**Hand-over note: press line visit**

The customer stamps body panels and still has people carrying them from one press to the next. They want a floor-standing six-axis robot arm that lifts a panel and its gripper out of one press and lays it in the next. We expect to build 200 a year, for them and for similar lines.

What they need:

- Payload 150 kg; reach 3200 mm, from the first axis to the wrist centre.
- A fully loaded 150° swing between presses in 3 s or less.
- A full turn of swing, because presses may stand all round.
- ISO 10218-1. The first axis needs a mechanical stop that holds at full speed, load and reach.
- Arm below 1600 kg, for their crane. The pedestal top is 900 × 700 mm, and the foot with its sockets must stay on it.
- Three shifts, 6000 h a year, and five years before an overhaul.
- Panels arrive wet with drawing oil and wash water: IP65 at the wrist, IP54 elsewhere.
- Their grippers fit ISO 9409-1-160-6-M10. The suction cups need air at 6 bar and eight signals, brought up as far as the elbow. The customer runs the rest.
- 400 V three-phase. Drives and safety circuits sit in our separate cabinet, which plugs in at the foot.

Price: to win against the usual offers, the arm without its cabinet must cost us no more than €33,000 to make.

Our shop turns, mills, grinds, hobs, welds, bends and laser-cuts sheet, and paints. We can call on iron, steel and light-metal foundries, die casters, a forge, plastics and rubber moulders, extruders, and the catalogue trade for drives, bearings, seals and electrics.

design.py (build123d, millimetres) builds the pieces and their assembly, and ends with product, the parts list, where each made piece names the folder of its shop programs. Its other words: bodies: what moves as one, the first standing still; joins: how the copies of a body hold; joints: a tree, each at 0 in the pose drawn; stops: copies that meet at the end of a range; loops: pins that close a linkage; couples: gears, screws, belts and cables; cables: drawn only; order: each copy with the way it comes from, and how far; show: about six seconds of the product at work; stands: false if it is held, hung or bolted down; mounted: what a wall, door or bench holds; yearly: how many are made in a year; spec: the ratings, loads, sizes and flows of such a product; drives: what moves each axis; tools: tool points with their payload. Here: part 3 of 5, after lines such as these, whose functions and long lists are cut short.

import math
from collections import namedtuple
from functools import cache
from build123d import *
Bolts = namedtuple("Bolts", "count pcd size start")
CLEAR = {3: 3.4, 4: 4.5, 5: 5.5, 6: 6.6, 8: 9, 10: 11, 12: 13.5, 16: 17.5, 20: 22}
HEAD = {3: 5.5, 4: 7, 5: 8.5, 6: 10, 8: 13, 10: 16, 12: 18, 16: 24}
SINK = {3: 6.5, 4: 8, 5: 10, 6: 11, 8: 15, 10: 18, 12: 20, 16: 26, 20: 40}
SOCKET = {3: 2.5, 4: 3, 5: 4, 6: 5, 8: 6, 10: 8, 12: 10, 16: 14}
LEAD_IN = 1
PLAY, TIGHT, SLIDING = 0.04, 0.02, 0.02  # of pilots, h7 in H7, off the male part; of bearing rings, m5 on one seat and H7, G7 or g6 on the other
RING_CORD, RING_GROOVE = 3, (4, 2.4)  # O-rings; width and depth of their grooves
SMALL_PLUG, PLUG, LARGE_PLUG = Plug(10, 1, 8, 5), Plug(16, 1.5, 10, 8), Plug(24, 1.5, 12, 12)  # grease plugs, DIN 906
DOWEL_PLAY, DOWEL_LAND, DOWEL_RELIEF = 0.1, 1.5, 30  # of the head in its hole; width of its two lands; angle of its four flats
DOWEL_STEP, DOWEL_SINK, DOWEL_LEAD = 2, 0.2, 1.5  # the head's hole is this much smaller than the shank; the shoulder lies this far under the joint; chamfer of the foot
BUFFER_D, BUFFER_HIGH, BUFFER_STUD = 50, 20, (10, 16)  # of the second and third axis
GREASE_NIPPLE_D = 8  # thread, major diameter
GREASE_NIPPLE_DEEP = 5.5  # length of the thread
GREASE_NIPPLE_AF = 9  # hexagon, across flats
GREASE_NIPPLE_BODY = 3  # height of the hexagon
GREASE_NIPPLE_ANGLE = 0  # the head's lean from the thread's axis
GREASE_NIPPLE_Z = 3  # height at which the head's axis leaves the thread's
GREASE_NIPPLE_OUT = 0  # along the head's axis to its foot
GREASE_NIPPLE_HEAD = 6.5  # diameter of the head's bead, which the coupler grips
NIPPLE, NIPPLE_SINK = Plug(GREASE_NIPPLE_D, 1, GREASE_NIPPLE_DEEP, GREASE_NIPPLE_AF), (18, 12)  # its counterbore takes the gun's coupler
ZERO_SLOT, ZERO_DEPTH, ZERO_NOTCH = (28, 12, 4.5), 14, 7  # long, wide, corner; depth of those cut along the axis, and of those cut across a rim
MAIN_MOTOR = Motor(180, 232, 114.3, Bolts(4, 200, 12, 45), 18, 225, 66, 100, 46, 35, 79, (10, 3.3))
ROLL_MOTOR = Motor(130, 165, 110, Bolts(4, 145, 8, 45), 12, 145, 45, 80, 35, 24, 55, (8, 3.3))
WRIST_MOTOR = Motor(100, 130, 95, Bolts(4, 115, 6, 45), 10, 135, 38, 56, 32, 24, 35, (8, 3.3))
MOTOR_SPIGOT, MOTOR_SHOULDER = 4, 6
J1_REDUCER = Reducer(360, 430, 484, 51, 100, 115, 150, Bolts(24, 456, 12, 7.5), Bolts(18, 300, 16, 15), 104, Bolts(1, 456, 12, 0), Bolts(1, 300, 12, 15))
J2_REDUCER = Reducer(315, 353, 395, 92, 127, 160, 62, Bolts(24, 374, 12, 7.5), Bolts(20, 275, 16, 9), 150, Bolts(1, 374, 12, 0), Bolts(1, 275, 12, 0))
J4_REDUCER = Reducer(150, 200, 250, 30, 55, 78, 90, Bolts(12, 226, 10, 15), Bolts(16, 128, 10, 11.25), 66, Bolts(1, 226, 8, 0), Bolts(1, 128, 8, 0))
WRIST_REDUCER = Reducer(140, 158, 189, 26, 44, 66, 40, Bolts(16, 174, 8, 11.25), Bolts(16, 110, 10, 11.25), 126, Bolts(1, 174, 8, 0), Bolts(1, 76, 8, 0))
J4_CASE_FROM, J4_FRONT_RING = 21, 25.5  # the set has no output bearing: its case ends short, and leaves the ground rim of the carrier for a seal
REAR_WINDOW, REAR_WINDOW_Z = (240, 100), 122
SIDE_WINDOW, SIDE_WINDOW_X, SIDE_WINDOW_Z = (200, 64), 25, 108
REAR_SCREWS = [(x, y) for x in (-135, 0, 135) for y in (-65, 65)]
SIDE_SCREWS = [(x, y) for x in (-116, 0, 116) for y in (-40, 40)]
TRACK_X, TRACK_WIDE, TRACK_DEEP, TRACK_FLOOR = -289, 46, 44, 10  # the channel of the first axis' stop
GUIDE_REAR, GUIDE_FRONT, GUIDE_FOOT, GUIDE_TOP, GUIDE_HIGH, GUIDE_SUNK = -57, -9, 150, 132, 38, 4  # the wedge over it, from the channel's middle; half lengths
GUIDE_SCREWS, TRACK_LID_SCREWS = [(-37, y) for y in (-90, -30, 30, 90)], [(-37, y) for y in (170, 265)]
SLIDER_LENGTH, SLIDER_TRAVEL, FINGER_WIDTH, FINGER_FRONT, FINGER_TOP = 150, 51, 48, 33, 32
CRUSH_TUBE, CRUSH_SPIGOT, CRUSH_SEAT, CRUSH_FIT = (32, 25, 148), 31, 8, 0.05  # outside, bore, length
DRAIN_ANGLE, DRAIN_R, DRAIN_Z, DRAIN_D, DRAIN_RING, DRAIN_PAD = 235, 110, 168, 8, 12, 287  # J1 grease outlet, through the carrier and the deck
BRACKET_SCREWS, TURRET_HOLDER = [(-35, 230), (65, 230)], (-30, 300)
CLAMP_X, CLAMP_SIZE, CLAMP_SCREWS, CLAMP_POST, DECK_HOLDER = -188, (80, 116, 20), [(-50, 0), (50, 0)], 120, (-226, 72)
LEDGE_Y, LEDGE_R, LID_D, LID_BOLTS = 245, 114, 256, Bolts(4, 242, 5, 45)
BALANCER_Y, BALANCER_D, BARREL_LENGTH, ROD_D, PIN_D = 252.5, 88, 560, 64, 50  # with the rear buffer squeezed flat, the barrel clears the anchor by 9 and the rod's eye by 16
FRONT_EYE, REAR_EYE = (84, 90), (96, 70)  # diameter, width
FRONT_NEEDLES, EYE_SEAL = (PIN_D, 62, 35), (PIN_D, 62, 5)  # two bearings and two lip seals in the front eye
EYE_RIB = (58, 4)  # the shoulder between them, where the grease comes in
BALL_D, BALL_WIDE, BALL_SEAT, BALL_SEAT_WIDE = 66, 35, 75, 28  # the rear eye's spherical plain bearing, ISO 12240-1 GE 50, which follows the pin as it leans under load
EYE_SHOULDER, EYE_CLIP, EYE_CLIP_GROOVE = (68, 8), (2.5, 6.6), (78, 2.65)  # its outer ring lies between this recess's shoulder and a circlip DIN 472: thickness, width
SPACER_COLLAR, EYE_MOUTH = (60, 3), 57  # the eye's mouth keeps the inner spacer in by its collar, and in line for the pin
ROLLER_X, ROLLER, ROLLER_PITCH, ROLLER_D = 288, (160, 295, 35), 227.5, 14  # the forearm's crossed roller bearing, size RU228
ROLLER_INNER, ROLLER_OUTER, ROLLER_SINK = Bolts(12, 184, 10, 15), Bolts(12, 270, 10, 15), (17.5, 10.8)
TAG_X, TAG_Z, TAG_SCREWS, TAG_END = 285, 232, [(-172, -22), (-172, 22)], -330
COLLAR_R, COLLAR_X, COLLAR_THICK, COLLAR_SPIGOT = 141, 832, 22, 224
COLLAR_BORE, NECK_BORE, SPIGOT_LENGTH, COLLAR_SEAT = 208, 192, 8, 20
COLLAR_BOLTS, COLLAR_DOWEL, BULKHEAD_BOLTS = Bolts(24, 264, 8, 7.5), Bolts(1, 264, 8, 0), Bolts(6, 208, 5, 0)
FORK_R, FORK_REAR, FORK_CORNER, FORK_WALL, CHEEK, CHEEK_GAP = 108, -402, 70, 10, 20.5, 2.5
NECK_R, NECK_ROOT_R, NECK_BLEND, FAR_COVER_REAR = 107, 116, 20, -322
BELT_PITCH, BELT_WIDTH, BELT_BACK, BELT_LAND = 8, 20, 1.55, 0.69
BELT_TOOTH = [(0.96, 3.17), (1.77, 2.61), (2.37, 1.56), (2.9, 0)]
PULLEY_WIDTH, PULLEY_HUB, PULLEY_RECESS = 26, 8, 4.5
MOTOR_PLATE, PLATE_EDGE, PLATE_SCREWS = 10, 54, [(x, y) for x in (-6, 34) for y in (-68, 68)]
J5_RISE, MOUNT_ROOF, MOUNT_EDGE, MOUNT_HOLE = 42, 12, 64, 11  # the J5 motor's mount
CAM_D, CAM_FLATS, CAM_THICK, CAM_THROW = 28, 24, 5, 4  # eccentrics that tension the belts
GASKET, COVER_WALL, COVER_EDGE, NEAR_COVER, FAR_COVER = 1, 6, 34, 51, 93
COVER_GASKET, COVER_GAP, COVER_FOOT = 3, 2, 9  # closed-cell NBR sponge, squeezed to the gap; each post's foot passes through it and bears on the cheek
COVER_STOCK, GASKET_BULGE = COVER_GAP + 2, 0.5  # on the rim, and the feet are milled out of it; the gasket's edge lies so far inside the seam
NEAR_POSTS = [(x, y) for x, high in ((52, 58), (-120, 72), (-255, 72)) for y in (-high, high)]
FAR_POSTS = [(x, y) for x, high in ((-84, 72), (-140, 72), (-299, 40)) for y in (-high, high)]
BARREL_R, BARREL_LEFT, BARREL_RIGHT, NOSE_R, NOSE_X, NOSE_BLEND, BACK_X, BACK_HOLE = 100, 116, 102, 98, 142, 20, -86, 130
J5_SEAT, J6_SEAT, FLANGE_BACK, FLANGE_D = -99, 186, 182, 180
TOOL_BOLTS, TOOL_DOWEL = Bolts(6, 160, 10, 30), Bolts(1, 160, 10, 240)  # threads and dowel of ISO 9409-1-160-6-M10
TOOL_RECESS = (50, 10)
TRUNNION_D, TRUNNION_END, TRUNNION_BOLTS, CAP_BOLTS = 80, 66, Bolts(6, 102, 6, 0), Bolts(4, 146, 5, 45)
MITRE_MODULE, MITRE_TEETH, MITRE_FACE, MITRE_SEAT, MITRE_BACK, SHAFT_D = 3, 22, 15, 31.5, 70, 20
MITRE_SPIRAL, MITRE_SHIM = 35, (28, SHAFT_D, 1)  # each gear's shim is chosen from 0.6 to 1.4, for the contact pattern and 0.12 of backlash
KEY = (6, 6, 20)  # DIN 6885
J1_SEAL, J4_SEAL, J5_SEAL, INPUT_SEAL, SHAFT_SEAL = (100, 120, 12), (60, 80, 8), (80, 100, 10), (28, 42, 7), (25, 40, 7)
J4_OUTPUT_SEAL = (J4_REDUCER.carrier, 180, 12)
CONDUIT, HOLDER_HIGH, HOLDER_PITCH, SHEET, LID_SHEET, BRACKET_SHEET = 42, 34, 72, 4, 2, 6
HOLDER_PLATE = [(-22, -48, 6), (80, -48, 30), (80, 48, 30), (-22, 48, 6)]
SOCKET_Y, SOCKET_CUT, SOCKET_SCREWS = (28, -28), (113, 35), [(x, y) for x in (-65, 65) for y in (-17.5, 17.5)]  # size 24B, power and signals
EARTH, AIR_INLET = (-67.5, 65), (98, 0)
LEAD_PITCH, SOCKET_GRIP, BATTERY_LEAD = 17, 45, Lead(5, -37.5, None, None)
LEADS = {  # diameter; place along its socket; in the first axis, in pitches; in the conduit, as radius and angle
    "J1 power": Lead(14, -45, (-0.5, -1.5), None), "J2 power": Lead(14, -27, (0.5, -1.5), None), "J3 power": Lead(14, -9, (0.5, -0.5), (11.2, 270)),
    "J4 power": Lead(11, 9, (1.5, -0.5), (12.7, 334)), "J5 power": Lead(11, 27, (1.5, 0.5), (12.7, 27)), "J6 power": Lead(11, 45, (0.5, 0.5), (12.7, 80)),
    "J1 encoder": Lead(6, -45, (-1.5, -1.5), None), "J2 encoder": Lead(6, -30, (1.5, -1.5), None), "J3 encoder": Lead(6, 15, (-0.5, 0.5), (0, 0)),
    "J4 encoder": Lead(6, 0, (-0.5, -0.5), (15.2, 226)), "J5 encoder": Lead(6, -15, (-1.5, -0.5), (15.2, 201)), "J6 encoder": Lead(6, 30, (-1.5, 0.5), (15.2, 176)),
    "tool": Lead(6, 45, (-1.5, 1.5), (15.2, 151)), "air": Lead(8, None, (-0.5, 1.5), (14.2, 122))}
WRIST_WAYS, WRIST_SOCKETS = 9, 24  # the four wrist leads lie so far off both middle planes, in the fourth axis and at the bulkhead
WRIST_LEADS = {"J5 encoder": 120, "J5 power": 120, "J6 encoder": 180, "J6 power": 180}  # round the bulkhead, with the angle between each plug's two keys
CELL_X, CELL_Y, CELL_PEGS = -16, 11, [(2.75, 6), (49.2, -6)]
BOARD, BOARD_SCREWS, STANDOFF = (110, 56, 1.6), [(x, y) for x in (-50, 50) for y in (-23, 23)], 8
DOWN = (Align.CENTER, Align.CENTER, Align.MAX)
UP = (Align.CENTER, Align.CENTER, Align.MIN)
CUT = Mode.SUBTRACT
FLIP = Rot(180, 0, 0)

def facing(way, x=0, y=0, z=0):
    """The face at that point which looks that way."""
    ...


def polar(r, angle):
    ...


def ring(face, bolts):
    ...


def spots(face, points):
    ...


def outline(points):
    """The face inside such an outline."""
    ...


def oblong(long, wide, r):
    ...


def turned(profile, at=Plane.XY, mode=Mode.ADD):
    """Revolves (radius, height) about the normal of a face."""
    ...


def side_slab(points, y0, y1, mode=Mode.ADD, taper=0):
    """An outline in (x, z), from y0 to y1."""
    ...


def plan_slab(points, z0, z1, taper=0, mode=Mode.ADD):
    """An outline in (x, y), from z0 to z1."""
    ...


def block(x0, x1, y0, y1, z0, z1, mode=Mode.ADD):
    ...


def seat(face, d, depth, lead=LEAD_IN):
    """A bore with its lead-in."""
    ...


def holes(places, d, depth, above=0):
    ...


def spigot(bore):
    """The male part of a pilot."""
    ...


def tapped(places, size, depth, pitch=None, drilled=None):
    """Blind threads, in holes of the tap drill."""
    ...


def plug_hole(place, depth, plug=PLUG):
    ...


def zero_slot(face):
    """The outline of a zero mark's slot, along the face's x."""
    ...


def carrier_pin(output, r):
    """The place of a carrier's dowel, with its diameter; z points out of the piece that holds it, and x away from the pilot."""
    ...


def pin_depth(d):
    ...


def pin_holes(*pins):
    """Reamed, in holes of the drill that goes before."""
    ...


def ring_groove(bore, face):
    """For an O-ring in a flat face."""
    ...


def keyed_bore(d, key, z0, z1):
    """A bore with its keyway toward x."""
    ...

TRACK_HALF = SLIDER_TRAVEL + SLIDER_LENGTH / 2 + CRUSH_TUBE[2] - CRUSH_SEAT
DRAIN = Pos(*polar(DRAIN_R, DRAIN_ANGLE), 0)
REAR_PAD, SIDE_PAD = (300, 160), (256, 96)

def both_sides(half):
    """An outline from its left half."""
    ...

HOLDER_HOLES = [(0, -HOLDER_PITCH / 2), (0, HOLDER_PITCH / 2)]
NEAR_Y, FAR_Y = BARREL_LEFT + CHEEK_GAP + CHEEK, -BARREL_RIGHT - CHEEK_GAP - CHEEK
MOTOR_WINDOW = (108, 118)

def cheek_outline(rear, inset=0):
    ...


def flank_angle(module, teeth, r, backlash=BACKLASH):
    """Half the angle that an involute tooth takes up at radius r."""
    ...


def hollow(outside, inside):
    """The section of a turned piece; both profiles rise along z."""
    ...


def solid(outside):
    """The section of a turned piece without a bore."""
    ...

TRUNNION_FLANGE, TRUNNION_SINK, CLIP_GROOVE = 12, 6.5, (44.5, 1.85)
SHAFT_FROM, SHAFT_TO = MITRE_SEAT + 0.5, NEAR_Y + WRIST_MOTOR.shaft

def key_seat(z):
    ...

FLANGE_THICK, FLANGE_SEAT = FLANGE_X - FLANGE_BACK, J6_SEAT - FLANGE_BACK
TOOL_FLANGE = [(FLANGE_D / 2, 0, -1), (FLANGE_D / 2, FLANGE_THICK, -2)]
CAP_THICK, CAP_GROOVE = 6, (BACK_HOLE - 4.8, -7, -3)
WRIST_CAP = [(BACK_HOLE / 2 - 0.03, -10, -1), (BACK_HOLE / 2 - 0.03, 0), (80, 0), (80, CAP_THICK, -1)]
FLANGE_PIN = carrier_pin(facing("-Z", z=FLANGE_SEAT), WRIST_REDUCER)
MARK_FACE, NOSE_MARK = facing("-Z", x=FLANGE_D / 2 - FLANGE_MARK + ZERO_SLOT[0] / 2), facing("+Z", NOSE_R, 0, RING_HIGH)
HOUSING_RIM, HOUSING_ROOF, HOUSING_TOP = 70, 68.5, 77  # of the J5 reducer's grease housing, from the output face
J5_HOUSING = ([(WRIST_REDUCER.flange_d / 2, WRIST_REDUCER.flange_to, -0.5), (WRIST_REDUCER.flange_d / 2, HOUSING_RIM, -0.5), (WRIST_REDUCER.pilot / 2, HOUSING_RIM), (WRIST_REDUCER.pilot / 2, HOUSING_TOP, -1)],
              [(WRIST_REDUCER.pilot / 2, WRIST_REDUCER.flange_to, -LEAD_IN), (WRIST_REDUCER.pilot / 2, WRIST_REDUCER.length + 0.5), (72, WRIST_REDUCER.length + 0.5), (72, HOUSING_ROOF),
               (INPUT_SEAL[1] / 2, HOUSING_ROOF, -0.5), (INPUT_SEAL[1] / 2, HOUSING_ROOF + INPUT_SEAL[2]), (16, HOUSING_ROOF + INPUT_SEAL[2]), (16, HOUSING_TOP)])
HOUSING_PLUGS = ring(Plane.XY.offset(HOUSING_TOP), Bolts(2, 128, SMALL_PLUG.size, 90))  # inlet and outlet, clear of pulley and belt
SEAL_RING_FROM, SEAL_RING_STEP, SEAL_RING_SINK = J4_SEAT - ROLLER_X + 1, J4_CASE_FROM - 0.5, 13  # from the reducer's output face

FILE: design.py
SEAL_RING_SEAT, SEAL_RING_LIP = SEAL_RING_STEP - J4_OUTPUT_SEAL[2], J4_OUTPUT_SEAL[1] / 2 - 4
SEAL_RING = ([(J4_REDUCER.flange_d / 2, SEAL_RING_FROM, -0.5), (J4_REDUCER.flange_d / 2, J4_REDUCER.flange_from, -0.5)],
             [(SEAL_RING_LIP, SEAL_RING_FROM), (SEAL_RING_LIP, SEAL_RING_SEAT), (J4_OUTPUT_SEAL[1] / 2, SEAL_RING_SEAT), (J4_OUTPUT_SEAL[1] / 2, SEAL_RING_STEP, -0.5),
              (J4_REDUCER.pilot / 2, SEAL_RING_STEP), (J4_REDUCER.pilot / 2, J4_REDUCER.flange_from, -LEAD_IN)])
SEAL_RING_HOLES = ring(facing("-Z", z=SEAL_RING_FROM), J4_REDUCER.case_bolts)


def make_j4_seal_ring():
    """Sits on the J4 reducer's case, over an O-ring and under its screws, and holds the lip seal that runs on its carrier."""
    with BuildPart() as holder:
        turned(hollow(*SEAL_RING))
        holes(SEAL_RING_HOLES, CLEAR[10], J4_REDUCER.flange_from - SEAL_RING_FROM)
        holes(SEAL_RING_HOLES, SINK[10], SEAL_RING_SINK)
    return holder.part


def make_j5_housing():
    with BuildPart() as housing:
        turned(hollow(*J5_HOUSING))
        holes(ring(Plane.XY.offset(HOUSING_RIM), WRIST_REDUCER.case_bolts), CLEAR[8], HOUSING_RIM - WRIST_REDUCER.flange_to)
        holes(HOUSING_PLUGS, SMALL_PLUG.size, HOUSING_TOP - HOUSING_ROOF)
    return housing.part

def make_tool_flange():
    with BuildPart() as flange:
        turned(solid(TOOL_FLANGE))
        front = Plane.XY.offset(FLANGE_THICK)
        seat(front, *TOOL_RECESS)
        holes(ring(front, TOOL_BOLTS), 10, FLANGE_THICK)
        holes(ring(front, TOOL_DOWEL), 10, FLANGE_THICK)
        seat(facing("-Z"), WRIST_REDUCER.carrier, FLANGE_SEAT)
        tapped(ring(facing("-Z", z=FLANGE_SEAT), WRIST_REDUCER.carrier_bolts), 10, 17.5, drilled=20)
        pin_holes(FLANGE_PIN)
        extrude(zero_slot(MARK_FACE), -ZERO_DEPTH, mode=CUT)
    return flange.part


def make_wrist_cap():
    with BuildPart() as cap:
        turned(solid(WRIST_CAP))
        groove, low, high = CAP_GROOVE
        turned([(groove / 2, low), (BACK_HOLE / 2, low), (BACK_HOLE / 2, high), (groove / 2, high)], mode=CUT)
        holes(ring(Plane.XY.offset(CAP_THICK), CAP_BOLTS), CLEAR[5], CAP_THICK)
    return cap.part


# ---------------------------------------------------------------- The first axis' stop: the turret's dog pushes the slider along its channel until a crush tube meets the end
# The slider runs bare and greased. The dog pushes 48 over its middle and 33 beside it at most, so its length of 150 would lock only at a friction of 0.9.
# A tube folds at 99 kN over 92, 9 kJ, and is renewed after a hit. At full speed, load and reach, arm and rotor bring 7.2 kJ, and the drive's rated torque 1.6 more.
CRUSH_STROKE, GUIDE_SINK, GUIDE_NIPPLE = 92, 13, Pos(GUIDE_FRONT - 7, 0, GUIDE_HIGH)
GUIDE_OUTLINE = [(GUIDE_FOOT, 0), (GUIDE_FOOT, GUIDE_SUNK), (GUIDE_TOP, GUIDE_HIGH, 4), (-GUIDE_TOP, GUIDE_HIGH, 4), (-GUIDE_FOOT, GUIDE_SUNK), (-GUIDE_FOOT, 0)]
SLIDER_SIDE, SLIDER_TOP, FINGER_REAR, FINGER_UNDER = TRACK_WIDE / 2 - 0.2, -0.4, GUIDE_FRONT + 1, GUIDE_SUNK + 1
FINGER = [(FINGER_REAR, SLIDER_TOP), (SLIDER_SIDE, SLIDER_TOP), (SLIDER_SIDE, FINGER_UNDER), (FINGER_FRONT, FINGER_UNDER), (FINGER_FRONT, FINGER_TOP, -1), (FINGER_REAR, FINGER_TOP, -1)]
CRUSH_FACES = [facing(way, 0, side * SLIDER_LENGTH / 2, -TRACK_DEEP / 2) for way, side in (("-Y", -1), ("+Y", 1))]
CRUSH = ([((CRUSH_SPIGOT + CRUSH_FIT) / 2, 0, -0.5), ((CRUSH_SPIGOT + CRUSH_FIT) / 2, CRUSH_SEAT + 1), (CRUSH_TUBE[0] / 2, CRUSH_SEAT + 1), (CRUSH_TUBE[0] / 2, CRUSH_TUBE[2], -1)],
         [(CRUSH_TUBE[1] / 2, 0), (CRUSH_TUBE[1] / 2, CRUSH_TUBE[2])])
FINGER_END = SLIDER_TRAVEL + CRUSH_STROKE + FINGER_WIDTH / 2 + 5
TRACK_LID = [(GUIDE_REAR, GUIDE_FOOT + 1, 2), (GUIDE_FRONT, GUIDE_FOOT + 1, 2), (GUIDE_FRONT, FINGER_END, 3), (TRACK_WIDE / 2 + 6, FINGER_END, 2),
             (TRACK_WIDE / 2 + 6, TRACK_HALF + 18, 4), (GUIDE_REAR, TRACK_HALF + 18, 4)]


def make_stop_guide():
    """Keeps the slider down in its channel."""
    with BuildPart() as guide:
        extrude(facing("+X", GUIDE_REAR) * outline(GUIDE_OUTLINE), GUIDE_FRONT - GUIDE_REAR)
        places = spots(Plane.XY.offset(GUIDE_HIGH), GUIDE_SCREWS)
        holes(places, CLEAR[12], GUIDE_HIGH)
        holes(places, SINK[12], GUIDE_SINK)
        plug_hole(GUIDE_NIPPLE, GUIDE_HIGH, NIPPLE)
    return guide.part


def make_stop_slider():
    with BuildPart() as slider:
        plan_slab(oblong(2 * SLIDER_SIDE, SLIDER_LENGTH, -2), -TRACK_DEEP, SLIDER_TOP)
        side_slab(FINGER, -FINGER_WIDTH / 2, FINGER_WIDTH / 2)
        for face in CRUSH_FACES:
            seat(face, CRUSH_SPIGOT, CRUSH_SEAT, LEAD_IN / 2)
    return slider.part


def make_crush_tube():
    with BuildPart() as tube:
        turned(hollow(*CRUSH))
    return tube.part


def make_track_lid():
    """Lies flush over a crush tube, and keeps it straight as it folds."""
    with BuildPart() as lid:
        plan_slab(TRACK_LID, 0, SHEET)
        holes(spots(Plane.XY.offset(SHEET), TRACK_LID_SCREWS), CLEAR[6], SHEET)
    return lid.part


# ---------------------------------------------------------------- Sheet pieces
MOTOR_PLATE_OUTLINE, MOUNT_OUTLINE = (both_sides([(edge, 78, 8), (-22, 78, 8), (-54, 50, 8)]) for edge in (PLATE_EDGE, MOUNT_EDGE))
PLATE_SLOT, MOUNT_ROOM = (5, 7), both_sides([(MOTOR_WINDOW[0] / 2, MOTOR_WINDOW[1] / 2, 11), (-70, MOTOR_WINDOW[1] / 2, 11)])
BRACKET = [(-58, 214, 4), (110, 214, 4), (110, 277), (72, 277), (72, 250, 4), (-10, 250, 4), (-10, 348, 6), (-50, 348, 6), (-50, 250), (-58, 246)]
BRACKET_TAB, BRACKET_BEND = 30, 6
BRACKET_HOLES = [(TURRET_HOLDER[0] + x, TURRET_HOLDER[1] + y) for x, y in HOLDER_HOLES]
TAG = [(-156, -38, 4), (-156, 38, 4), (TAG_END, 38, 4), (TAG_END, -38, 4)]
TAG_SOCKET, TAG_AIR = (TAG_END + 28, 18), (TAG_END + 28, -18)
SMALL_WASHER, LARGE_WASHER = (30, CLEAR[6], 3), (50, CLEAR[12], 5)


def make_motor_plate():
    """The slots set the belt's tension."""
    with BuildPart() as plate:
        with BuildSketch():
            add(outline(MOTOR_PLATE_OUTLINE))
            Circle(WRIST_MOTOR.pilot / 2, mode=CUT)
            with Locations(*PLATE_SCREWS):
                SlotCenterToCenter(*PLATE_SLOT, mode=CUT)
        extrude(amount=MOTOR_PLATE)
        holes(ring(Plane.XY.offset(MOTOR_PLATE), WRIST_MOTOR.bolts), 6, MOTOR_PLATE)
    return plate.part


def make_motor_mount():
    """Lifts the J5 motor to its belt, and leads its heat into the fork; it slides on its wide holes."""
    with BuildPart() as mount:
        plan_slab(MOUNT_OUTLINE, -J5_RISE, MOUNT_ROOF)
        plan_slab(MOUNT_ROOM, -J5_RISE, 0, mode=CUT)
        top = Plane.XY.offset(MOUNT_ROOF)
        seat(facing("-Z"), WRIST_MOTOR.pilot, MOUNT_ROOF)
        holes(ring(top, WRIST_MOTOR.bolts), 6, MOUNT_ROOF)
        holes(spots(top, PLATE_SCREWS), MOUNT_HOLE, MOUNT_ROOF + J5_RISE)
    return mount.part


def make_tension_cam():
    """Turned with a spanner about its screw, it pushes a wrist motor back."""
    with BuildPart() as cam:
        with BuildSketch():
            with Locations((0, -CAM_THROW)):
                Circle(CAM_D / 2)
                Rectangle(2 * CAM_D, CAM_FLATS, mode=Mode.INTERSECT)
            Circle(CLEAR[6] / 2, mode=CUT)
        extrude(amount=CAM_THICK)
    return cam.part


def make_holder_plate():
    with BuildPart() as plate:
        plan_slab(HOLDER_PLATE, 0, SHEET)
        holes(spots(Plane.XY.offset(SHEET), HOLDER_HOLES), CLEAR[6], SHEET)
    return plate.part


def socket_screws():
    return [(dx, y + dy) for y in SOCKET_Y for dx, dy in SOCKET_SCREWS]


def make_connector_plate():
    with BuildPart() as plate:
        with BuildSketch():
            RectangleRounded(*REAR_PAD, 10)
            with Locations(*[(0, y) for y in SOCKET_Y]):
                RectangleRounded(*SOCKET_CUT, 2, mode=CUT)
            with Locations(*REAR_SCREWS):
                Circle(CLEAR[6] / 2, mode=CUT)
            with Locations(EARTH):
                Circle(CLEAR[8] / 2, mode=CUT)
        extrude(amount=SHEET)
        holes(spots(Plane.XY.offset(SHEET), socket_screws()), 4, SHEET)
        holes([Pos(*AIR_INLET, SHEET)], 20, SHEET)
    return plate.part


def make_battery_lid():
    with BuildPart() as lid:
        with BuildSketch():
            RectangleRounded(*SIDE_PAD, 10)
            with Locations(*SIDE_SCREWS):
                Circle(CLEAR[6] / 2, mode=CUT)
        extrude(amount=SHEET)
    return lid.part


def window_gasket(pad, window, screws, studs=()):
    with BuildPart() as gasket:
        with BuildSketch():
            RectangleRounded(*pad, 10)
            RectangleRounded(*window, 12, mode=CUT)
            for places, size in ((screws, 6), (studs, 8)):
                for place in places:
                    with Locations(place):
                        Circle(CLEAR[size] / 2, mode=CUT)
        extrude(amount=GASKET)
    return gasket.part


def make_connector_gasket():
    return window_gasket(REAR_PAD, REAR_WINDOW, REAR_SCREWS, [EARTH])


def make_battery_gasket():
    return window_gasket(SIDE_PAD, SIDE_WINDOW, SIDE_SCREWS)


def cover_gasket(rear, posts):
    """A band under the rim, with an ear under each post."""
    with BuildPart() as gasket:
        with BuildSketch():
            add(outline(cheek_outline(rear, GASKET_BULGE)))
            add(outline(cheek_outline(rear, COVER_WALL + 1)), mode=CUT)
            for x, y in posts:
                with Locations((x, y + math.copysign(30, y))):
                    SlotCenterToCenter(60, COVER_FOOT + 2 * COVER_GASKET + 1, rotation=90)
            add(outline(cheek_outline(rear, GASKET_BULGE)), mode=Mode.INTERSECT)
            with Locations(*posts):
                Circle(COVER_FOOT / 2, mode=CUT)
        extrude(amount=COVER_GASKET)
    return gasket.part


def make_left_gasket():
    return cover_gasket(FORK_REAR, NEAR_POSTS)


def make_right_gasket():
    return cover_gasket(FAR_COVER_REAR, FAR_POSTS)


def square(half):
    return [(half, half), (half, -half), (-half, -half), (-half, half)]


def make_bulkhead():
    """Shuts the wrist's motor room off from the open fourth axis, and carries the sockets at which the wrist is unplugged."""
    with BuildPart() as disc:
        Cylinder(COLLAR_SPIGOT / 2 - 1, SHEET, align=UP)
        holes(ring(Plane.XY.offset(SHEET), BULKHEAD_BOLTS), CLEAR[5], SHEET)
        holes(spots(Plane.XY.offset(SHEET), square(WRIST_SOCKETS)), 20, SHEET)
    return disc.part


def make_bulkhead_gasket():
    with BuildPart() as gasket:
        Cylinder(COLLAR_SPIGOT / 2 - 1, GASKET, align=UP)
        holes([Pos(0, 0, GASKET)], NECK_BORE, GASKET)
        holes(ring(Plane.XY.offset(GASKET), BULKHEAD_BOLTS), CLEAR[5], GASKET)
    return gasket.part


def make_head_lid():
    with BuildPart() as lid:
        Cylinder(LID_D / 2, LID_SHEET, align=UP)
        holes(ring(Plane.XY.offset(LID_SHEET), LID_BOLTS), CLEAR[5], LID_SHEET)
    return lid.part


def make_turret_bracket():
    with BuildPart() as bracket:
        plan_slab(BRACKET, 0, BRACKET_SHEET)
        (x1, y), (x0, _) = BRACKET[2:4]
        out = y + BRACKET_BEND + BRACKET_SHEET
        tab = [(y, BRACKET_SHEET), (out, BRACKET_SHEET, BRACKET_BEND + BRACKET_SHEET), (out, -BRACKET_TAB), (out - BRACKET_SHEET, -BRACKET_TAB), (out - BRACKET_SHEET, 0, BRACKET_BEND), (y, 0)]
        extrude(facing("+X", x0) * outline(tab), x1 - x0)
        holes(spots(Plane.XY.offset(BRACKET_SHEET), BRACKET_SCREWS), CLEAR[8], BRACKET_SHEET)
        holes(spots(Plane.XY.offset(BRACKET_SHEET), BRACKET_HOLES), 6, BRACKET_SHEET)
    return bracket.part


def make_socket_bracket():
    with BuildPart() as bracket:
        plan_slab(TAG, 0, BRACKET_SHEET)
        holes(spots(Plane.XY.offset(BRACKET_SHEET), TAG_SCREWS), CLEAR[6], BRACKET_SHEET)
        holes(spots(Plane.XY.offset(BRACKET_SHEET), [TAG_SOCKET, TAG_AIR]), 20, BRACKET_SHEET)
    return bracket.part


def sleeve(outside, bore, high):
    with BuildPart() as plain:
        Cylinder(outside / 2, high, align=UP)
        Cylinder(bore / 2, high, align=UP, mode=CUT)
    return plain.part


def make_end_washer():
    return sleeve(*SMALL_WASHER)


def make_pinion_washer():
    return sleeve(*LARGE_WASHER)


def make_battery_board():
    """Keeps the encoders' turn counters alive."""
    with BuildPart() as board:
        plan_slab(oblong(*BOARD[:2], 3), 0, BOARD[2])
        holes(spots(Plane.XY.offset(BOARD[2]), BOARD_SCREWS), 3.2, BOARD[2])
        holes([Pos(CELL_X + x, side * CELL_Y + y, BOARD[2]) for x, y in CELL_PEGS for side in (1, -1)], 2.6, BOARD[2])
    return board.part


# ---------------------------------------------------------------- Bought: servo motors, flange face at z = 0 and shaft along z
POWER_PLUG, MEDIUM_PLUG, SIGNAL_PLUG = (23, 34, 38, 42), (17, 21, 27, 29), (15, 20, 26, 28)  # thread, body, height, reach; no 400 V plug fits an encoder
STUB = 10


def motor_body(m):
    """Square, with its corners channelled for the screws."""
    with BuildSketch() as body:
        Rectangle(m.square, m.square)
        Circle(m.corner / 2 - 5, mode=Mode.INTERSECT)
        with PolarLocations(m.bolts.pcd / 2 + 20, 4, 45):
            SlotCenterToCenter(40, SINK[m.bolts.size] + 2, mode=CUT)
    return body.sketch


def motor_ring(m):
    """The bore of the O-ring in the flange."""
    return round(m.pilot + 5)


def motor_stator(m):
    with BuildPart() as stator:
        with BuildSketch():
            Rectangle(m.square, m.square)
            Circle(m.corner / 2, mode=Mode.INTERSECT)
        extrude(amount=-m.flange)
        extrude(motor_body(m), -m.stator)
        turned(solid([(spigot(m.pilot) / 2, 0), (spigot(m.pilot) / 2, MOTOR_SPIGOT, -0.5)]))
        holes(ring(Plane.XY, m.bolts), CLEAR[m.bolts.size], m.flange)
        holes([Pos(0, 0, MOTOR_SPIGOT)], m.shaft_d + 8.06, 30)
        holes([Pos(0, 0, -24)], m.square / 2 + 2, m.stator)
        if m is not WRIST_MOTOR:
            ring_groove(motor_ring(m), Plane.XY)
    return stator.part


def plain_end(d, z0, z1, size):
    """A shaft end from its shoulder at z0, with a tapped centre."""
    turned(solid([(d / 2 - 0.01, z0), (d / 2 - 0.01, z1, -0.5)]))
    holes([Pos(0, 0, z1)], size, 2.5 * size)


def keyed_end(d, key, z0, z1, size):
    """The same with its key."""
    plain_end(d, z0, z1, size)
    with BuildSketch(Plane((d / 2 - 4, 0, (z0 + z1) / 2), (0, 0, 1), (1, 0, 0))) as seat_of_key:
        SlotOverall(z1 - z0 - 6, key[0] - 0.02)
    extrude(seat_of_key.sketch, 3.7 + key[1])


def end_screw(m):
    return 12 if m is MAIN_MOTOR else 6


def motor_rotor(m):
    with BuildPart() as rotor:
        journal, magnets, tail = m.shaft_d / 2 + 4, m.square / 4, -m.stator - m.brake - 10
        turned(solid([(6, tail), (6, tail + 12), (12, tail + 12), (12, 1 - m.stator), (magnets, 1 - m.stator), (magnets, -24.1), (journal, -24.1), (journal, MOTOR_SHOULDER)]))
        keyed_end(m.shaft_d, m.key, MOTOR_SHOULDER, m.shaft, end_screw(m))
    return rotor.part


def motor_sockets(m):
    """Where the power plug, with the brake's pair, and the encoder's plug sit."""
    tail = -m.stator - m.brake
    if m is WRIST_MOTOR:
        return [facing("-Z", 0, side * 39.5, tail).location for side in (1, -1)]
    return [facing("+Y", 0, m.square / 2, tail + 26 * (m is MAIN_MOTOR) + 22 * (m is ROLL_MOTOR)).location, facing("+Y", 0, m.cap_d / 2 + 2, tail - m.cap / 2).location]


def motor_plugs(m):
    return [MEDIUM_PLUG if m is WRIST_MOTOR else POWER_PLUG, SIGNAL_PLUG]


def motor_brake(m):
    with BuildPart() as brake:
        extrude(Pos(0, 0, -m.stator) * motor_body(m), -m.brake)
        holes([Pos(0, 0, -m.stator)], 24.06, m.brake)
        for place, plug in list(zip(motor_sockets(m), motor_plugs(m)))[:2 if m is WRIST_MOTOR else 1]:
            turned(solid([(plug[0] / 2, -2), (plug[0] / 2, STUB, -0.5)]), Plane(place))
    return brake.part


def motor_encoder(m):
    with BuildPart() as encoder:
        top = -m.stator - m.brake
        turned([(0, top - m.cap), (m.cap_d / 2 - 1, top - m.cap, 5), (m.cap_d / 2, top), (6.5, top), (6.5, top - 12), (0, top - 12)])
        if m is not WRIST_MOTOR:
            turned(solid([(11, -8), (11, 0), (SIGNAL_PLUG[0] / 2, 0), (SIGNAL_PLUG[0] / 2, STUB, -0.5)]), Plane(motor_sockets(m)[1]))
    return encoder.part


def plug_outlet(plug):
    return plug[3], 0, plug[2] - plug[1] / 2


def make_plug(plug):
    """An angled, keyed circular plug with a coupling nut."""
    thread, body, high, reach = plug
    with BuildPart() as angled:
        turned(solid([(body / 2, 0), (body / 2, high, 3)]))
        turned(solid([(0.4 * body, 0), (0.4 * body, reach, -1)]), facing("+X", z=plug_outlet(plug)[2]))
        holes([Pos(0, 0, STUB + 1)], thread, STUB + 1)
    return angled.part


STRAIGHT_PLUG, CODING_KEY = 45, (2, 3)  # length; diameter and height of a key


def wrist_plug(lead):
    return MEDIUM_PLUG if "power" in lead else SIGNAL_PLUG


def coding(lead, z):
    """The places of the two keys on a socket's face."""
    return [Pos(*polar(wrist_plug(lead)[0] / 2 - 2.5, angle), z) for angle in (0, WRIST_LEADS[lead])]


def make_straight_plug(lead):
    thread, body, *_ = wrist_plug(lead)
    with BuildPart() as straight:
        turned(solid([(body / 2, 0), (body / 2, STRAIGHT_PLUG - 14), (8, STRAIGHT_PLUG - 12), (8, STRAIGHT_PLUG, -1)]))
        holes([Pos(0, 0, STUB + 1)], thread, STUB + 1)
        holes(coding(lead, STUB + 1 + CODING_KEY[1]), CODING_KEY[0] + 0.3, CODING_KEY[1])
    return straight.part


# ---------------------------------------------------------------- Bought: cycloidal reducers, output face at z = 0
def case_ring(r):
    """Bore and height of the O-ring on the case's pilot."""
    return round(r.pilot - 2 * RING_GROOVE[1]), r.flange_to + 9


CHEEK_RING_Z = 16
FRONT_RINGS = {WRIST_REDUCER: CHEEK_RING_Z, J4_REDUCER: J4_FRONT_RING}  # these have a second groove, on the output side


def reducer_case(r, sunk=0):
    """Pin ring and the main bearings' outer races; sunk is the depth of the counterbores on the output side."""
    with BuildPart() as case:
        bore, pilot, (groove, z) = spigot(r.carrier) / 2 + PLAY, spigot(r.pilot) / 2, case_ring(r)
        start = {WRIST_REDUCER: 6, J4_REDUCER: J4_CASE_FROM}.get(r, 8)
        turned([(bore, start), (pilot, start, -1), (pilot, r.flange_from), (r.flange_d / 2, r.flange_from, -0.5), (r.flange_d / 2, r.flange_to, -0.5), (pilot, r.flange_to),
                (pilot, z - 2), (groove / 2, z - 2), (groove / 2, z + 2), (pilot, z + 2), (pilot, r.length, -1), (bore, r.length),
                (bore, 0.6 * r.length + 0.05), (bore + 4, 0.6 * r.length + 0.05), (bore + 4, 0.3 * r.length - 0.05), (bore, 0.3 * r.length - 0.05)])
        if r in FRONT_RINGS:
            z = FRONT_RINGS[r]
            turned([(groove / 2, z - 2), (pilot, z - 2), (pilot, z + 2), (groove / 2, z + 2)], mode=CUT)
        if r is J2_REDUCER:  # end shield, with ways for the grease
            turned([(0, r.length + 1), (bore, r.length + 1), (bore, r.length), (bore + 6, r.length), (bore + 6, r.length + 3), (0, r.length + 3)])
            holes(ring(Plane.XY.offset(r.length + 3), Bolts(6, 240, 20, 0)), 20, 3)
        places = ring(facing("-Z", z=r.flange_from), r.case_bolts)
        holes(places, CLEAR[r.case_bolts.size], r.flange_to - r.flange_from)
        holes(ring(Plane.XY.offset(r.flange_to), r.case_dowel), r.case_dowel.size - DOWEL_STEP, r.flange_to - r.flange_from)
        if sunk:
            holes(places, HEAD[r.case_bolts.size] + 1, sunk)
    return case.part


INPUT_COLLAR, CARRIER_SINK = (24, 24, 44), 11  # radius, from, to; counterbores of a wrist carrier


def carrier_depth(r):
    return 2 * r.carrier_bolts.size


def reducer_carrier(r, tube=None):
    """Output flange with cranks, planets and discs, on the main bearings."""
    with BuildPart() as carrier:
        out = spigot(r.carrier) / 2
        inside = [(r.bore / 2, 0), (r.bore / 2, r.length)] if not tube else [(tube.d / 2 + 0.02, 0, -1), (tube.d / 2 + 0.02, r.length / 2), (r.bore / 2, r.length / 2), (r.bore / 2, r.length)]
        turned(hollow([(out, 0, -0.5), (out, 0.3 * r.length), (out + 4, 0.3 * r.length), (out + 4, 0.6 * r.length), (out, 0.6 * r.length), (out, r.length)], inside))
        if r is WRIST_REDUCER:
            places = ring(Plane.XY.offset(r.length), r.carrier_bolts)
            holes(places, CLEAR[r.carrier_bolts.size], r.length)
            holes(places, HEAD[r.carrier_bolts.size] + 1, CARRIER_SINK)
            holes([Pos(0, 0, INPUT_COLLAR[2] + 0.05)], 2 * INPUT_COLLAR[0] + 0.1, INPUT_COLLAR[2] - INPUT_COLLAR[1] + 0.1)
        else:
            holes(ring(facing("-Z"), r.carrier_bolts), r.carrier_bolts.size, carrier_depth(r))
        if tube:
            holes(ring(facing("-Z"), tube.bolts), tube.bolts.size, 12)
        ring_groove(r.face_ring, facing("-Z"))
        place, d = carrier_pin(Plane.XY, r)
        holes([place * FLIP], d - DOWEL_STEP, pin_depth(d))
        if r is J1_REDUCER:
            holes([DRAIN * FLIP], DRAIN_D, r.length)
            ring_groove(DRAIN_RING, Plane(DRAIN * FLIP))
    return carrier.part


def reducer_sun(r, w):
    """The hollow sun gear, with a flange for the centre gear."""
    with BuildPart() as sun:
        stem, flange = r.bore / 2 - 0.03, spigot(w.sun_d) / 2
        turned([(w.bore / 2, r.length / 2 + 0.05), (stem, r.length / 2 + 0.05), (stem, r.length + 2), (flange, r.length + 2), (flange, w.sun_seat, -0.5), (w.bore / 2, w.sun_seat)])
        holes(ring(Plane.XY.offset(w.sun_seat), w.bolts), w.bolts.size, w.sun_seat - r.length - 2)
    return sun.part


J2_GEAR_END, J3_GEAR_END, GEAR_SINK = 200, 163, 13


def input_gear(end):
    """On the motor's shaft, in the motor's frame."""
    with BuildPart() as gear:
        turned(solid([(30, MOTOR_SHOULDER, -1), (30.5, 100), (30.5, 110), (20, 115), (20, end, -1)]))
        keyed_bore(MAIN_MOTOR.shaft_d, MAIN_MOTOR.key, MOTOR_SHOULDER, MAIN_MOTOR.shaft + 1)
        holes([Pos(0, 0, end)], CLEAR[12], end)
        holes([Pos(0, 0, end)], SINK[12], GEAR_SINK)
    return gear.part


J5_SHOULDER, J6_SHOULDER = HOUSING_TOP + 2, J6_SEAT - MITRE_BACK
J5_SHAFT_END, J6_SHAFT_END = J5_SEAT - FAR_Y + J5_RISE + WRIST_MOTOR.shaft, J6_SEAT - SHAFT_FROM


def input_shaft(shoulder, end, loose_key=None):
    """Of a wrist reducer, on the unit's own bearings; a loose key goes in after the gear's shim."""
    with BuildPart() as shaft:
        stem = WRIST_REDUCER.bore / 2 - 0.03
        collar, low, high = INPUT_COLLAR
        turned(solid([(stem, 8), (stem, low), (collar, low), (collar, high), (stem, high), (stem, WRIST_REDUCER.length), (INPUT_SEAL[0] / 2, WRIST_REDUCER.length), (INPUT_SEAL[0] / 2, shoulder, -0.5)]))
        if loose_key:
            plain_end(SHAFT_D, shoulder, end, 6)
            with BuildSketch(key_seat(loose_key)):
                SlotOverall(KEY[2], KEY[0])
            extrude(amount=KEY[1], mode=CUT)
        else:
            keyed_end(SHAFT_D, (KEY[0], 2.8), shoulder, end, 6)
    return shaft.part


# ---------------------------------------------------------------- Bought: belts, pulleys and mitre gears
def pitch_radius(teeth):
    return teeth * BELT_PITCH / (2 * math.pi)


def belt_run(b):
    """The slope of the straight runs, and their length."""
    slope = math.asin((pitch_radius(b.driven) - pitch_radius(b.driver)) / b.centres)
    return slope, b.centres * math.cos(slope)


def on_belt(b, s, h):
    """The point s along the loop from the top of the driven pulley, and h outside the pitch line."""
    r1, r2, (a, run) = pitch_radius(b.driven), pitch_radius(b.driver), belt_run(b)
    if s < run:
        return (r1 + h) * math.sin(a) + s * math.cos(a), (r1 + h) * math.cos(a) - s * math.sin(a)
    s -= run
    if s < r2 * (math.pi - 2 * a):
        t = math.pi / 2 - a - s / r2
        return b.centres + (r2 + h) * math.cos(t), (r2 + h) * math.sin(t)
    s -= r2 * (math.pi - 2 * a)
    if s < run:
        return b.centres + (r2 + h) * math.sin(a) - s * math.cos(a), -(r2 + h) * math.cos(a) - s * math.sin(a)
    t = a - math.pi / 2 - (s - run) / r1
    return (r1 + h) * math.cos(t), (r1 + h) * math.sin(t)


def pulley_turns(b):
    """How both pulleys stand for their grooves to take the teeth; the motor lies toward -x."""
    slope, run = belt_run(b)
    top = 270 - math.degrees(slope)
    return top + 180 / b.driven, top - math.degrees((BELT_PITCH / 2 - run) % BELT_PITCH / pitch_radius(b.driver))


def make_belt(b):
    tooth = [(-u, h) for u, h in BELT_TOOTH[::-1]] + BELT_TOOTH
    inside = [on_belt(b, (k + 0.5) * BELT_PITCH + u, -BELT_LAND - h) for k in range(b.teeth) for u, h in tooth]
    slope, r1, r2 = belt_run(b)[0], pitch_radius(b.driven) + BELT_BACK, pitch_radius(b.driver) + BELT_BACK
    top1, top2 = (r1 * math.sin(slope), r1 * math.cos(slope)), (b.centres + r2 * math.sin(slope), r2 * math.cos(slope))
    with BuildPart() as belt:
        with BuildSketch():
            with BuildLine():
                Line(top1, top2)
                ThreePointArc(top2, (b.centres + r2, 0), (top2[0], -top2[1]))
                Line((top2[0], -top2[1]), (top1[0], -top1[1]))
                ThreePointArc((top1[0], -top1[1]), (-r1, 0), top1)
            make_face()
            Polygon(*inside[::-1], align=None, mode=CUT)
        extrude(amount=BELT_WIDTH / 2, both=True)
    return belt.part


def make_pulley(teeth, bore, key, hub=PULLEY_HUB, driver=False):
    """With one flange: a driven pulley's lies at its hub and a driver's at its end, so that belt and driver go on along the shafts."""
    with BuildPart() as pulley:
        r, top = pitch_radius(teeth), hub + PULLEY_WIDTH
        groove = [(-u - 0.15, h) for u, h in BELT_TOOTH[::-1]] + [(u + 0.15, h) for u, h in BELT_TOOTH]
        rim = [polar(r - BELT_LAND - 1.04 * h, math.degrees((k * BELT_PITCH + u) / r)) for k in range(teeth) for u, h in groove]
        with BuildSketch(Plane.XY.offset(hub)):
            Polygon(*rim, align=None)
        extrude(amount=PULLEY_WIDTH)
        turned(solid([(bore / 2 + 3.4, 0), (bore / 2 + 3.4, 2), (bore / 2 + 5, 2), (bore / 2 + 5, hub)]))
        flange = top - 2 if driver else hub
        turned(solid([(r + 3, flange), (r + 3, flange + 2)]))
        holes([Pos(0, 0, top)], 34, PULLEY_RECESS)
        keyed_bore(bore, key, 0, top)
    return pulley.part


def make_mitre_gear(hand):
    """Spiral teeth, of the right (1) or the left (-1) hand. The pitch cone's apex is at the origin; a tooth's heel lies toward x."""
    cone, virtual = MITRE_MODULE * MITRE_TEETH / math.sqrt(2), MITRE_TEETH * math.sqrt(2)
    toe = 1 - MITRE_FACE / cone
    spot = lambda h, f: ((cone + h) * f / math.sqrt(2), (cone - h) * f / math.sqrt(2))
    flank = [(h, (cone + h) * flank_angle(MITRE_MODULE, virtual, cone + h)) for h in (MITRE_MODULE * f for f in (-1.5, -0.8, -0.3, 0.2, 0.6, 0.95))]
    section = [*flank, *[(h, -w) for h, w in flank[::-1]]]
    twist = lambda f: Rot(0, 0, hand * math.degrees(math.sqrt(2) * math.tan(math.radians(MITRE_SPIRAL)) * math.log(f)))
    tooth = Solid.make_loft([twist(f) * Wire.make_polygon([(spot(h, f)[0], w * f, spot(h, f)[1]) for h, w in section]) for f in (toe + (1 - toe) * k / 4 for k in range(5))])
    with BuildPart() as gear:
        root, back = -1.25 * MITRE_MODULE, MITRE_BACK - MITRE_SHIM[2]
        turned([(0, spot(root, toe - 0.01)[1]), spot(root, toe - 0.01), spot(root, 1.02), (26, 42), (20, 42), (20, TRUNNION_END - 4), (13.4, TRUNNION_END - 4), (13.4, back), (0, back)])
        with PolarLocations(0, MITRE_TEETH):
            add(tooth)
        holes([Pos(0, 0, MITRE_SEAT)], 32, 15)
        keyed_bore(SHAFT_D, (KEY[0], 2.8), MITRE_SEAT, back)
    return gear.part


# ---------------------------------------------------------------- Bought: balancer, each half about its eye
ROD_LENGTH, PISTON, CHAMBER = 240, 20, (372, 492)
ROD_BORE = (48, 175)  # the hollow rod adds to the gas room, which flattens the rise of the force


def eye_bore(eye):
    """Along y, with a seat for a bearing and a seal on each side of the rib."""
    for way in ("+Y", "-Y"):
        seat(facing(way).offset(eye[1] / 2), EYE_SEAL[1], (eye[1] - EYE_RIB[1]) / 2, LEAD_IN / 2)
    holes([facing("+Y", y=eye[1] / 2).location], EYE_RIB[0], eye[1])


def make_balancer_barrel():
    with BuildPart() as barrel:
        r = BALANCER_D / 2
        turned(solid([(30, 20), (32, 44), (r, 62), (r, BARREL_LENGTH - 16), (r + 3, BARREL_LENGTH - 16), (r + 3, BARREL_LENGTH, -2)]))
        Cylinder(FRONT_EYE[0] / 2, FRONT_EYE[1], rotation=(90, 0, 0))
        turned(solid([(33, 75), (33, CHAMBER[0]), (36, CHAMBER[0]), (36, CHAMBER[1]), (ROD_D / 2 + 0.03, CHAMBER[1]), (ROD_D / 2 + 0.03, BARREL_LENGTH)]), mode=CUT)
        eye_bore(FRONT_EYE)
    return barrel.part


def make_balancer_rod():
    with BuildPart() as rod:
        turned(solid([(35.97, -ROD_LENGTH), (35.97, PISTON - ROD_LENGTH), (ROD_D / 2, PISTON - ROD_LENGTH), (ROD_D / 2, -20)]))
        Cylinder(REAR_EYE[0] / 2, REAR_EYE[1], rotation=(90, 0, 0))
        side = facing("+Y", y=REAR_EYE[1] / 2)
        seat(side, BALL_SEAT, (REAR_EYE[1] + BALL_SEAT_WIDE) / 2, LEAD_IN / 2)
        holes([facing("+Y", y=-BALL_SEAT_WIDE / 2).location], *EYE_SHOULDER)
        holes([side.location], EYE_MOUTH, REAR_EYE[1])
        holes([facing("-Y", y=BALL_SEAT_WIDE / 2).location], *EYE_CLIP_GROOVE)
        holes([facing("-Z", z=-ROD_LENGTH).location], *ROD_BORE)
    return rod.part


# ---------------------------------------------------------------- Bought: standard parts
STUD, NUT = 35, 6.8

BOARD_PILLAR, CLAMP_PILLAR = (3, 5.5, STANDOFF, 6), (6, 13, CLAMP_POST, 10)  # thread, across flats, height, stud
EARTH_WASHER = (16, 8.4, 1.6)  # outside, bore, thickness
WEB_WASHER, RIM_WASHER, SLOT_WASHER = (20, 2), (15, 1.6), (18, 1.6)  # captive on their screws: outside, thickness


@cache
def make_screw(size, length, washer=None):
    """ISO 4762; with a captive washer, ISO 10644."""
    with BuildPart() as screw:
        turned(solid([(size / 2, -length, -min(0.12 * size, 0.6)), (size / 2, 0), (HEAD[size] / 2, 0), (HEAD[size] / 2, size, -0.09 * size)]))
        if washer:
            Cylinder(washer[0] / 2, washer[1], align=DOWN)
        with BuildSketch(Plane.XY.offset(size)):
            RegularPolygon(SOCKET[size] / 2, 6, major_radius=False)
        extrude(amount=-0.55 * size, mode=CUT)
    return screw.part


def make_countersunk_screw():
    """ISO 10642 M5 x 12."""
    with BuildPart() as screw:
        turned(solid([(2.5, -12, -0.5), (2.5, -3.1), (5.6, 0)]))
        with BuildSketch():
            RegularPolygon(1.5, 6, major_radius=False)
        extrude(amount=-2.3, mode=CUT)
    return screw.part


def make_earth_stud():
    """ISO 4026 M8."""
    with BuildPart() as stud:
        turned(solid([(4, -STUD, -0.6), (4, 0)]))
        with BuildSketch():
            RegularPolygon(2, 6, major_radius=False)
        extrude(amount=-5, mode=CUT)
    return stud.part


def make_grease_plug(p=PLUG):
    with BuildPart() as plug:
        turned(solid([(p.size / 2, -p.length, -1), (p.size / 2, 0)]))
        with BuildSketch():
            RegularPolygon(p.key / 2, 6, major_radius=False)
        extrude(amount=-0.6 * p.length, mode=CUT)
    return plug.part


def make_grease_nipple_nipple():
    lean = math.radians(GREASE_NIPPLE_ANGLE)
    along = (math.sin(lean), 0, math.cos(lean))
    with BuildPart() as nipple:
        Cylinder(GREASE_NIPPLE_D / 2, GREASE_NIPPLE_DEEP, align=(Align.CENTER, Align.CENTER, Align.MAX))
        chamfer(nipple.edges().group_by(Axis.Z)[0], 0.6)
        with BuildSketch():
            RegularPolygon(GREASE_NIPPLE_AF / 2, 6, major_radius=False, rotation=30)  # a flat faces +x
        extrude(amount=GREASE_NIPPLE_BODY)
        with BuildSketch(Plane(origin=(0, 0, GREASE_NIPPLE_Z), x_dir=(along[2], 0, -along[0]), z_dir=(0, -1, 0))):  # half the head
            f = GREASE_NIPPLE_OUT
            Polygon((0, 0), (3, 0), (3, f), (2.45, f + 1.4), (2.45, f + 2.8), (GREASE_NIPPLE_HEAD / 2, f + 3.8), (GREASE_NIPPLE_HEAD / 2, f + 4.9), (1.6, f + 7.5), (0, f + 7.5), align=None)
        revolve(axis=Axis((0, 0, GREASE_NIPPLE_Z), along))
        with Locations(Plane(origin=(0, 0, GREASE_NIPPLE_Z), x_dir=(along[2], 0, -along[0]), z_dir=along).offset(GREASE_NIPPLE_OUT + 7.5)):
            Cylinder(1, 1, mode=Mode.SUBTRACT)
            with Locations((0, 0, -0.9)):
                Sphere(0.9)  # the ball that closes it
        with Locations((0, 0, -GREASE_NIPPLE_DEEP)):
            Cylinder(1.25, GREASE_NIPPLE_DEEP + GREASE_NIPPLE_Z, align=(Align.CENTER, Align.CENTER, Align.MIN), mode=Mode.SUBTRACT)
    return nipple.part


@cache
def make_dowel(d, length, seated):
    """A diamond pin: the shank is pressed in, the other piece covers its shoulder, and the head is relieved toward x, where the pilot lies."""
    shank, head, shoulder = (d + TIGHT) / 2, (d - DOWEL_STEP - DOWEL_PLAY) / 2, seated - DOWEL_SINK
    land = math.sqrt(head ** 2 - (DOWEL_LAND / 2) ** 2)
    slope = math.tan(math.radians(DOWEL_RELIEF))
    waist = DOWEL_LAND / 2 + land * slope
    with BuildPart() as dowel:
        turned(solid([(shank, 0, -DOWEL_LEAD), (shank, shoulder), (head, shoulder), (head, length, -d / 10)]))
        for side in (1, -1):
            plan_slab([(side * x, y) for x, y in ((waist, 0), (waist - slope * head, head), (d, head), (d, -head), (waist - slope * head, -head))], shoulder, length, mode=CUT)
    return dowel.part


def make_needle_bearing(size):
    """Without an inner ring; its needles and cage are drawn as a sleeve in it."""
    bore, outside, wide = size
    with BuildPart() as bearing:
        turned(hollow([(outside / 2, 0, -0.6), (outside / 2, wide, -0.6)], [(bore / 2 + 1, 0), (bore / 2 + 1, 2), (bore / 2, 2), (bore / 2, wide - 2), (bore / 2 + 1, wide - 2), (bore / 2 + 1, wide)]))
    return bearing.part


def make_eye_inner_ring():
    with BuildPart() as ball:
        Sphere(BALL_D / 2)
        Cylinder(BALL_D, BALL_WIDE, mode=Mode.INTERSECT)
        Cylinder(PIN_D / 2, BALL_WIDE, mode=CUT)
    return ball.part


def make_eye_outer_ring():
    """With its lining and its two seals."""
    with BuildPart() as race:
        turned(solid([(BALL_SEAT / 2, -BALL_SEAT_WIDE / 2, -1), (BALL_SEAT / 2, BALL_SEAT_WIDE / 2, -1)]))
        Sphere((BALL_D + SLIDING) / 2, mode=CUT)
    return race.part


def roller_track(side):
    """The V of the rollers' track, on the inner (-1) or the outer (1) ring, from below."""
    r, half, middle = ROLLER_PITCH / 2 + side / 4, 0.7 * ROLLER_D, ROLLER[2] / 2
    return [(r, 0), (r, middle - half), (r + half, middle), (r, middle + half), (r, ROLLER[2])]


def make_roller_outer_ring():
    """With a seal on each side."""
    with BuildPart() as race:
        turned(hollow([(ROLLER[1] / 2, 0, -1.5), (ROLLER[1] / 2, ROLLER[2], -1.5)], roller_track(1)))
        lip = roller_track(-1)[0][0] + 0.02
        for z in (1, ROLLER[2] - 3):
            turned([(lip, z), (lip + 2, z), (lip + 2, z + 2), (lip, z + 2)])
        places = ring(Plane.XY.offset(ROLLER[2]), ROLLER_OUTER)
        holes(places, CLEAR[10], ROLLER[2])
        holes(places, *ROLLER_SINK)
    return race.part


def make_roller_inner_ring():
    """The crossed rollers are drawn as a ridge on it."""
    with BuildPart() as race:
        turned(hollow(roller_track(-1), [(ROLLER[0] / 2, 0, -1.5), (ROLLER[0] / 2, ROLLER[2], -1.5)]))
        holes(ring(Plane.XY.offset(ROLLER[2]), ROLLER_INNER), 10, ROLLER[2])
    return race.part


def ball_track(size, play=0, mode=Mode.ADD):
    """What the balls sweep in the deep groove."""
    bore, outside, wide = size
    with Locations((0, 0, wide / 2)):
        Torus((bore + outside) / 4, (outside - bore) / 8 + play, mode=mode)


def make_inner_ring(size):
    bore, outside, wide = size
    with BuildPart() as race:
        add(sleeve(bore + 0.32 * (outside - bore), bore, wide))
        ball_track(size, 0.02, CUT)
    return race.part


def make_outer_ring(size):
    """With its balls and cage."""
    bore, outside, wide = size
    with BuildPart() as race:
        inner, outer = bore / 2 + 0.16 * (outside - bore) + 0.02, outside / 2 - 0.16 * (outside - bore)
        turned([(outer, 0), (outside / 2, 0, -0.3), (outside / 2, wide, -0.3), (outer, wide), (outer, wide - 1), (inner, wide - 1), (inner, 1), (outer, 1)])
        ball_track(size)
    return race.part


def make_lip_seal(size):
    """The air side lies on z = 0."""
    bore, outside, wide = size
    r, h = bore / 2, (outside - bore) / 2
    case = [(0.93, 0), (1, 0.1), (1, 0.9), (0.93, 1), (0.76, 1), (0.72, 0.95), (0.72, 0.28)]
    lip = [(0.3, 0.28), (0.25, 0.42), (0.3, 0.56), (0.4, 0.6), (0.4, 0.76), (0.36, 0.88), (0.3, 0.95), (0.23, 0.95), (0, 0.72), (0.205, 0.28), (0.22, 0)]
    with BuildPart() as seal:
        turned([*[(r + a * h, b * wide) for a, b in case], *[(r + a * wide, b * wide) for a, b in lip]])
    return seal.part


def make_o_ring(bore):
    with BuildPart() as cord:
        Torus((bore + RING_CORD) / 2, RING_CORD / 2)
    return cord.part


def make_circlip(groove=CLIP_GROOVE[0], thick=1.75, wide=4.1):
    with BuildPart() as clip:
        with BuildSketch():
            Circle(groove / 2)
            with Locations((0, -0.8)):
                Circle(groove / 2 - wide + 0.8, mode=CUT)
            Rectangle(7, 50, align=(Align.CENTER, Align.MAX), mode=CUT)
        extrude(amount=thick)
    return clip.part


def make_key():
    with BuildPart() as key:
        with BuildSketch():
            SlotOverall(KEY[2], KEY[0])
        extrude(amount=KEY[1])
    return key.part


def make_buffer():
    with BuildPart() as buffer:
        (size, length), r = BUFFER_STUD, BUFFER_D / 2
        turned(solid([(size / 2, -length, -0.6), (size / 2, 0), (r, 0), (r, BUFFER_HIGH, 3)]))
    return buffer.part


def make_nut():
    with BuildPart() as nut:
        with BuildSketch():
            RegularPolygon(6.5, 6, major_radius=False)
            Circle(4, mode=CUT)
        extrude(amount=NUT)
    return nut.part


# ---------------------------------------------------------------- Bought: harness fittings
def make_conduit_holder():
    """Its ring is hinged, and shuts on the conduit's corrugations; drawn as one piece."""
    with BuildPart() as holder:
        plan_slab(oblong(34, HOLDER_PITCH + 18, 6), 0, 8)
        block(-15, 15, -20, 20, 0, HOLDER_HIGH)
        turned(solid([(28, -16, -2), (28, 16, -2)]), facing("+X", z=HOLDER_HIGH))
        turned(solid([(CONDUIT / 2, -16), (CONDUIT / 2, 16)]), facing("+X", z=HOLDER_HIGH), CUT)
        holes(spots(Plane.XY.offset(8), HOLDER_HOLES), CLEAR[6], 8)
    return holder.part


def make_wear_ring():
    """Grips the conduit's corrugations, and takes the rubbing."""
    with BuildPart() as wear:
        turned([(CONDUIT / 2, -14), (CONDUIT / 2 + 9, -14, 7), (CONDUIT / 2 + 9, 14, 7), (CONDUIT / 2, 14)])
    return wear.part


def make_lead_clamp():
    """Comes apart in rows, and each insert is slit, so that the leads go in with their plugs on; drawn as one piece."""
    side, long, thick = CLAMP_SIZE
    with BuildPart() as clamp:
        plan_slab(oblong(side, side, 6), 0, thick)
        plan_slab(oblong(long, 20, 6), 0, thick)
        holes(spots(Plane.XY.offset(thick), CLAMP_SCREWS), CLEAR[6], thick)
        for lead in LEADS.values():
            holes([Pos(-lead.axis[0] * LEAD_PITCH, lead.axis[1] * LEAD_PITCH, thick)], lead.d, thick)
    return clamp.part


def socket_leads(power):
    return [lead for name, lead in LEADS.items() if lead.socket is not None and ("power" in name) == power] + ([] if power else [BATTERY_LEAD])


def make_base_socket(power):
    """A rectangular heavy-duty bulkhead housing with its flange seal and insert. A shut hood covers its terminals, and grips each lead in a rubber seal."""
    with BuildPart() as socket:
        plan_slab(oblong(140, 43, 4), 0, 4)
        plan_slab(oblong(120, 43, 5), 4, 29)
        plan_slab(oblong(SOCKET_CUT[0] - 2, SOCKET_CUT[1] - 2, 3), -SOCKET_GRIP, 0)
        plan_slab(oblong(SOCKET_CUT[0] - 6, SOCKET_CUT[1] - 6, 2), 10 - SOCKET_GRIP, -20, mode=CUT)
        plan_slab(oblong(112, 35, 3), 18, 29, mode=CUT)
        holes(spots(Plane.XY.offset(4), SOCKET_SCREWS), CLEAR[4], 4)
        for lead in socket_leads(power):
            holes([facing("-Z", lead.socket, 0, -SOCKET_GRIP).location], lead.d, 10)
    return socket.part


def make_standoff(size, flats, high, stud):
    with BuildPart() as standoff:
        with BuildSketch():
            RegularPolygon(flats / 2, 6, major_radius=False)
        extrude(amount=high)
        turned(solid([(size / 2, -stud, -0.3), (size / 2, 0)]))
        holes([Pos(0, 0, high)], size, 2 * size)
    return standoff.part


def make_air_union():
    """The hose is pushed in at either end."""
    with BuildPart() as union:
        with BuildSketch():
            RegularPolygon(12, 6, major_radius=False)
        extrude(amount=6)
        turned(solid([(10, -20, -1), (10, 0), (9, 0), (9, 20, -1)]))
        holes([Pos(0, 0, 20)], LEADS["air"].d - 2, 40)
        holes([Pos(0, 0, 20), facing("-Z", z=-20).location], LEADS["air"].d, 18)
    return union.part


SOCKET_TAIL, SOCKET_NECK = 22, SHEET + 2


def make_wrist_socket(lead):
    """Moulded on its lead, and screwed into the bulkhead from the fork's side."""
    r = wrist_plug(lead)[0] / 2
    with BuildPart() as socket:
        with BuildSketch():
            RegularPolygon(12, 6, major_radius=False)
        extrude(amount=-6)
        turned(solid([(8, -SOCKET_TAIL, -1), (8, 0), (10, 0), (10, SOCKET_NECK, -0.5), (r, SOCKET_NECK), (r, SOCKET_NECK + STUB, -0.5)]))
        with Locations(*coding(lead, SOCKET_NECK + STUB)):
            Cylinder(CODING_KEY[0] / 2, CODING_KEY[1], align=UP)
    return socket.part


def make_gland():
    with BuildPart() as gland:
        turned([(2.5, -8), (6, -8), (6, 5.5), (8.4, 5.5), (8.4, 16), (6, 22), (2.5, 22)])
        with BuildSketch():
            RegularPolygon(7.5, 6, major_radius=False)
            Circle(5, mode=CUT)
        extrude(amount=3.5)
    return gland.part


def make_tool_socket():
    with BuildPart() as socket:
        turned([(0, -14), (10, -14), (10, 0), (15, 0), (15, 5), (11.5, 5), (11.5, 20), (9.5, 20), (9.5, 8), (0, 8)])
    return socket.part
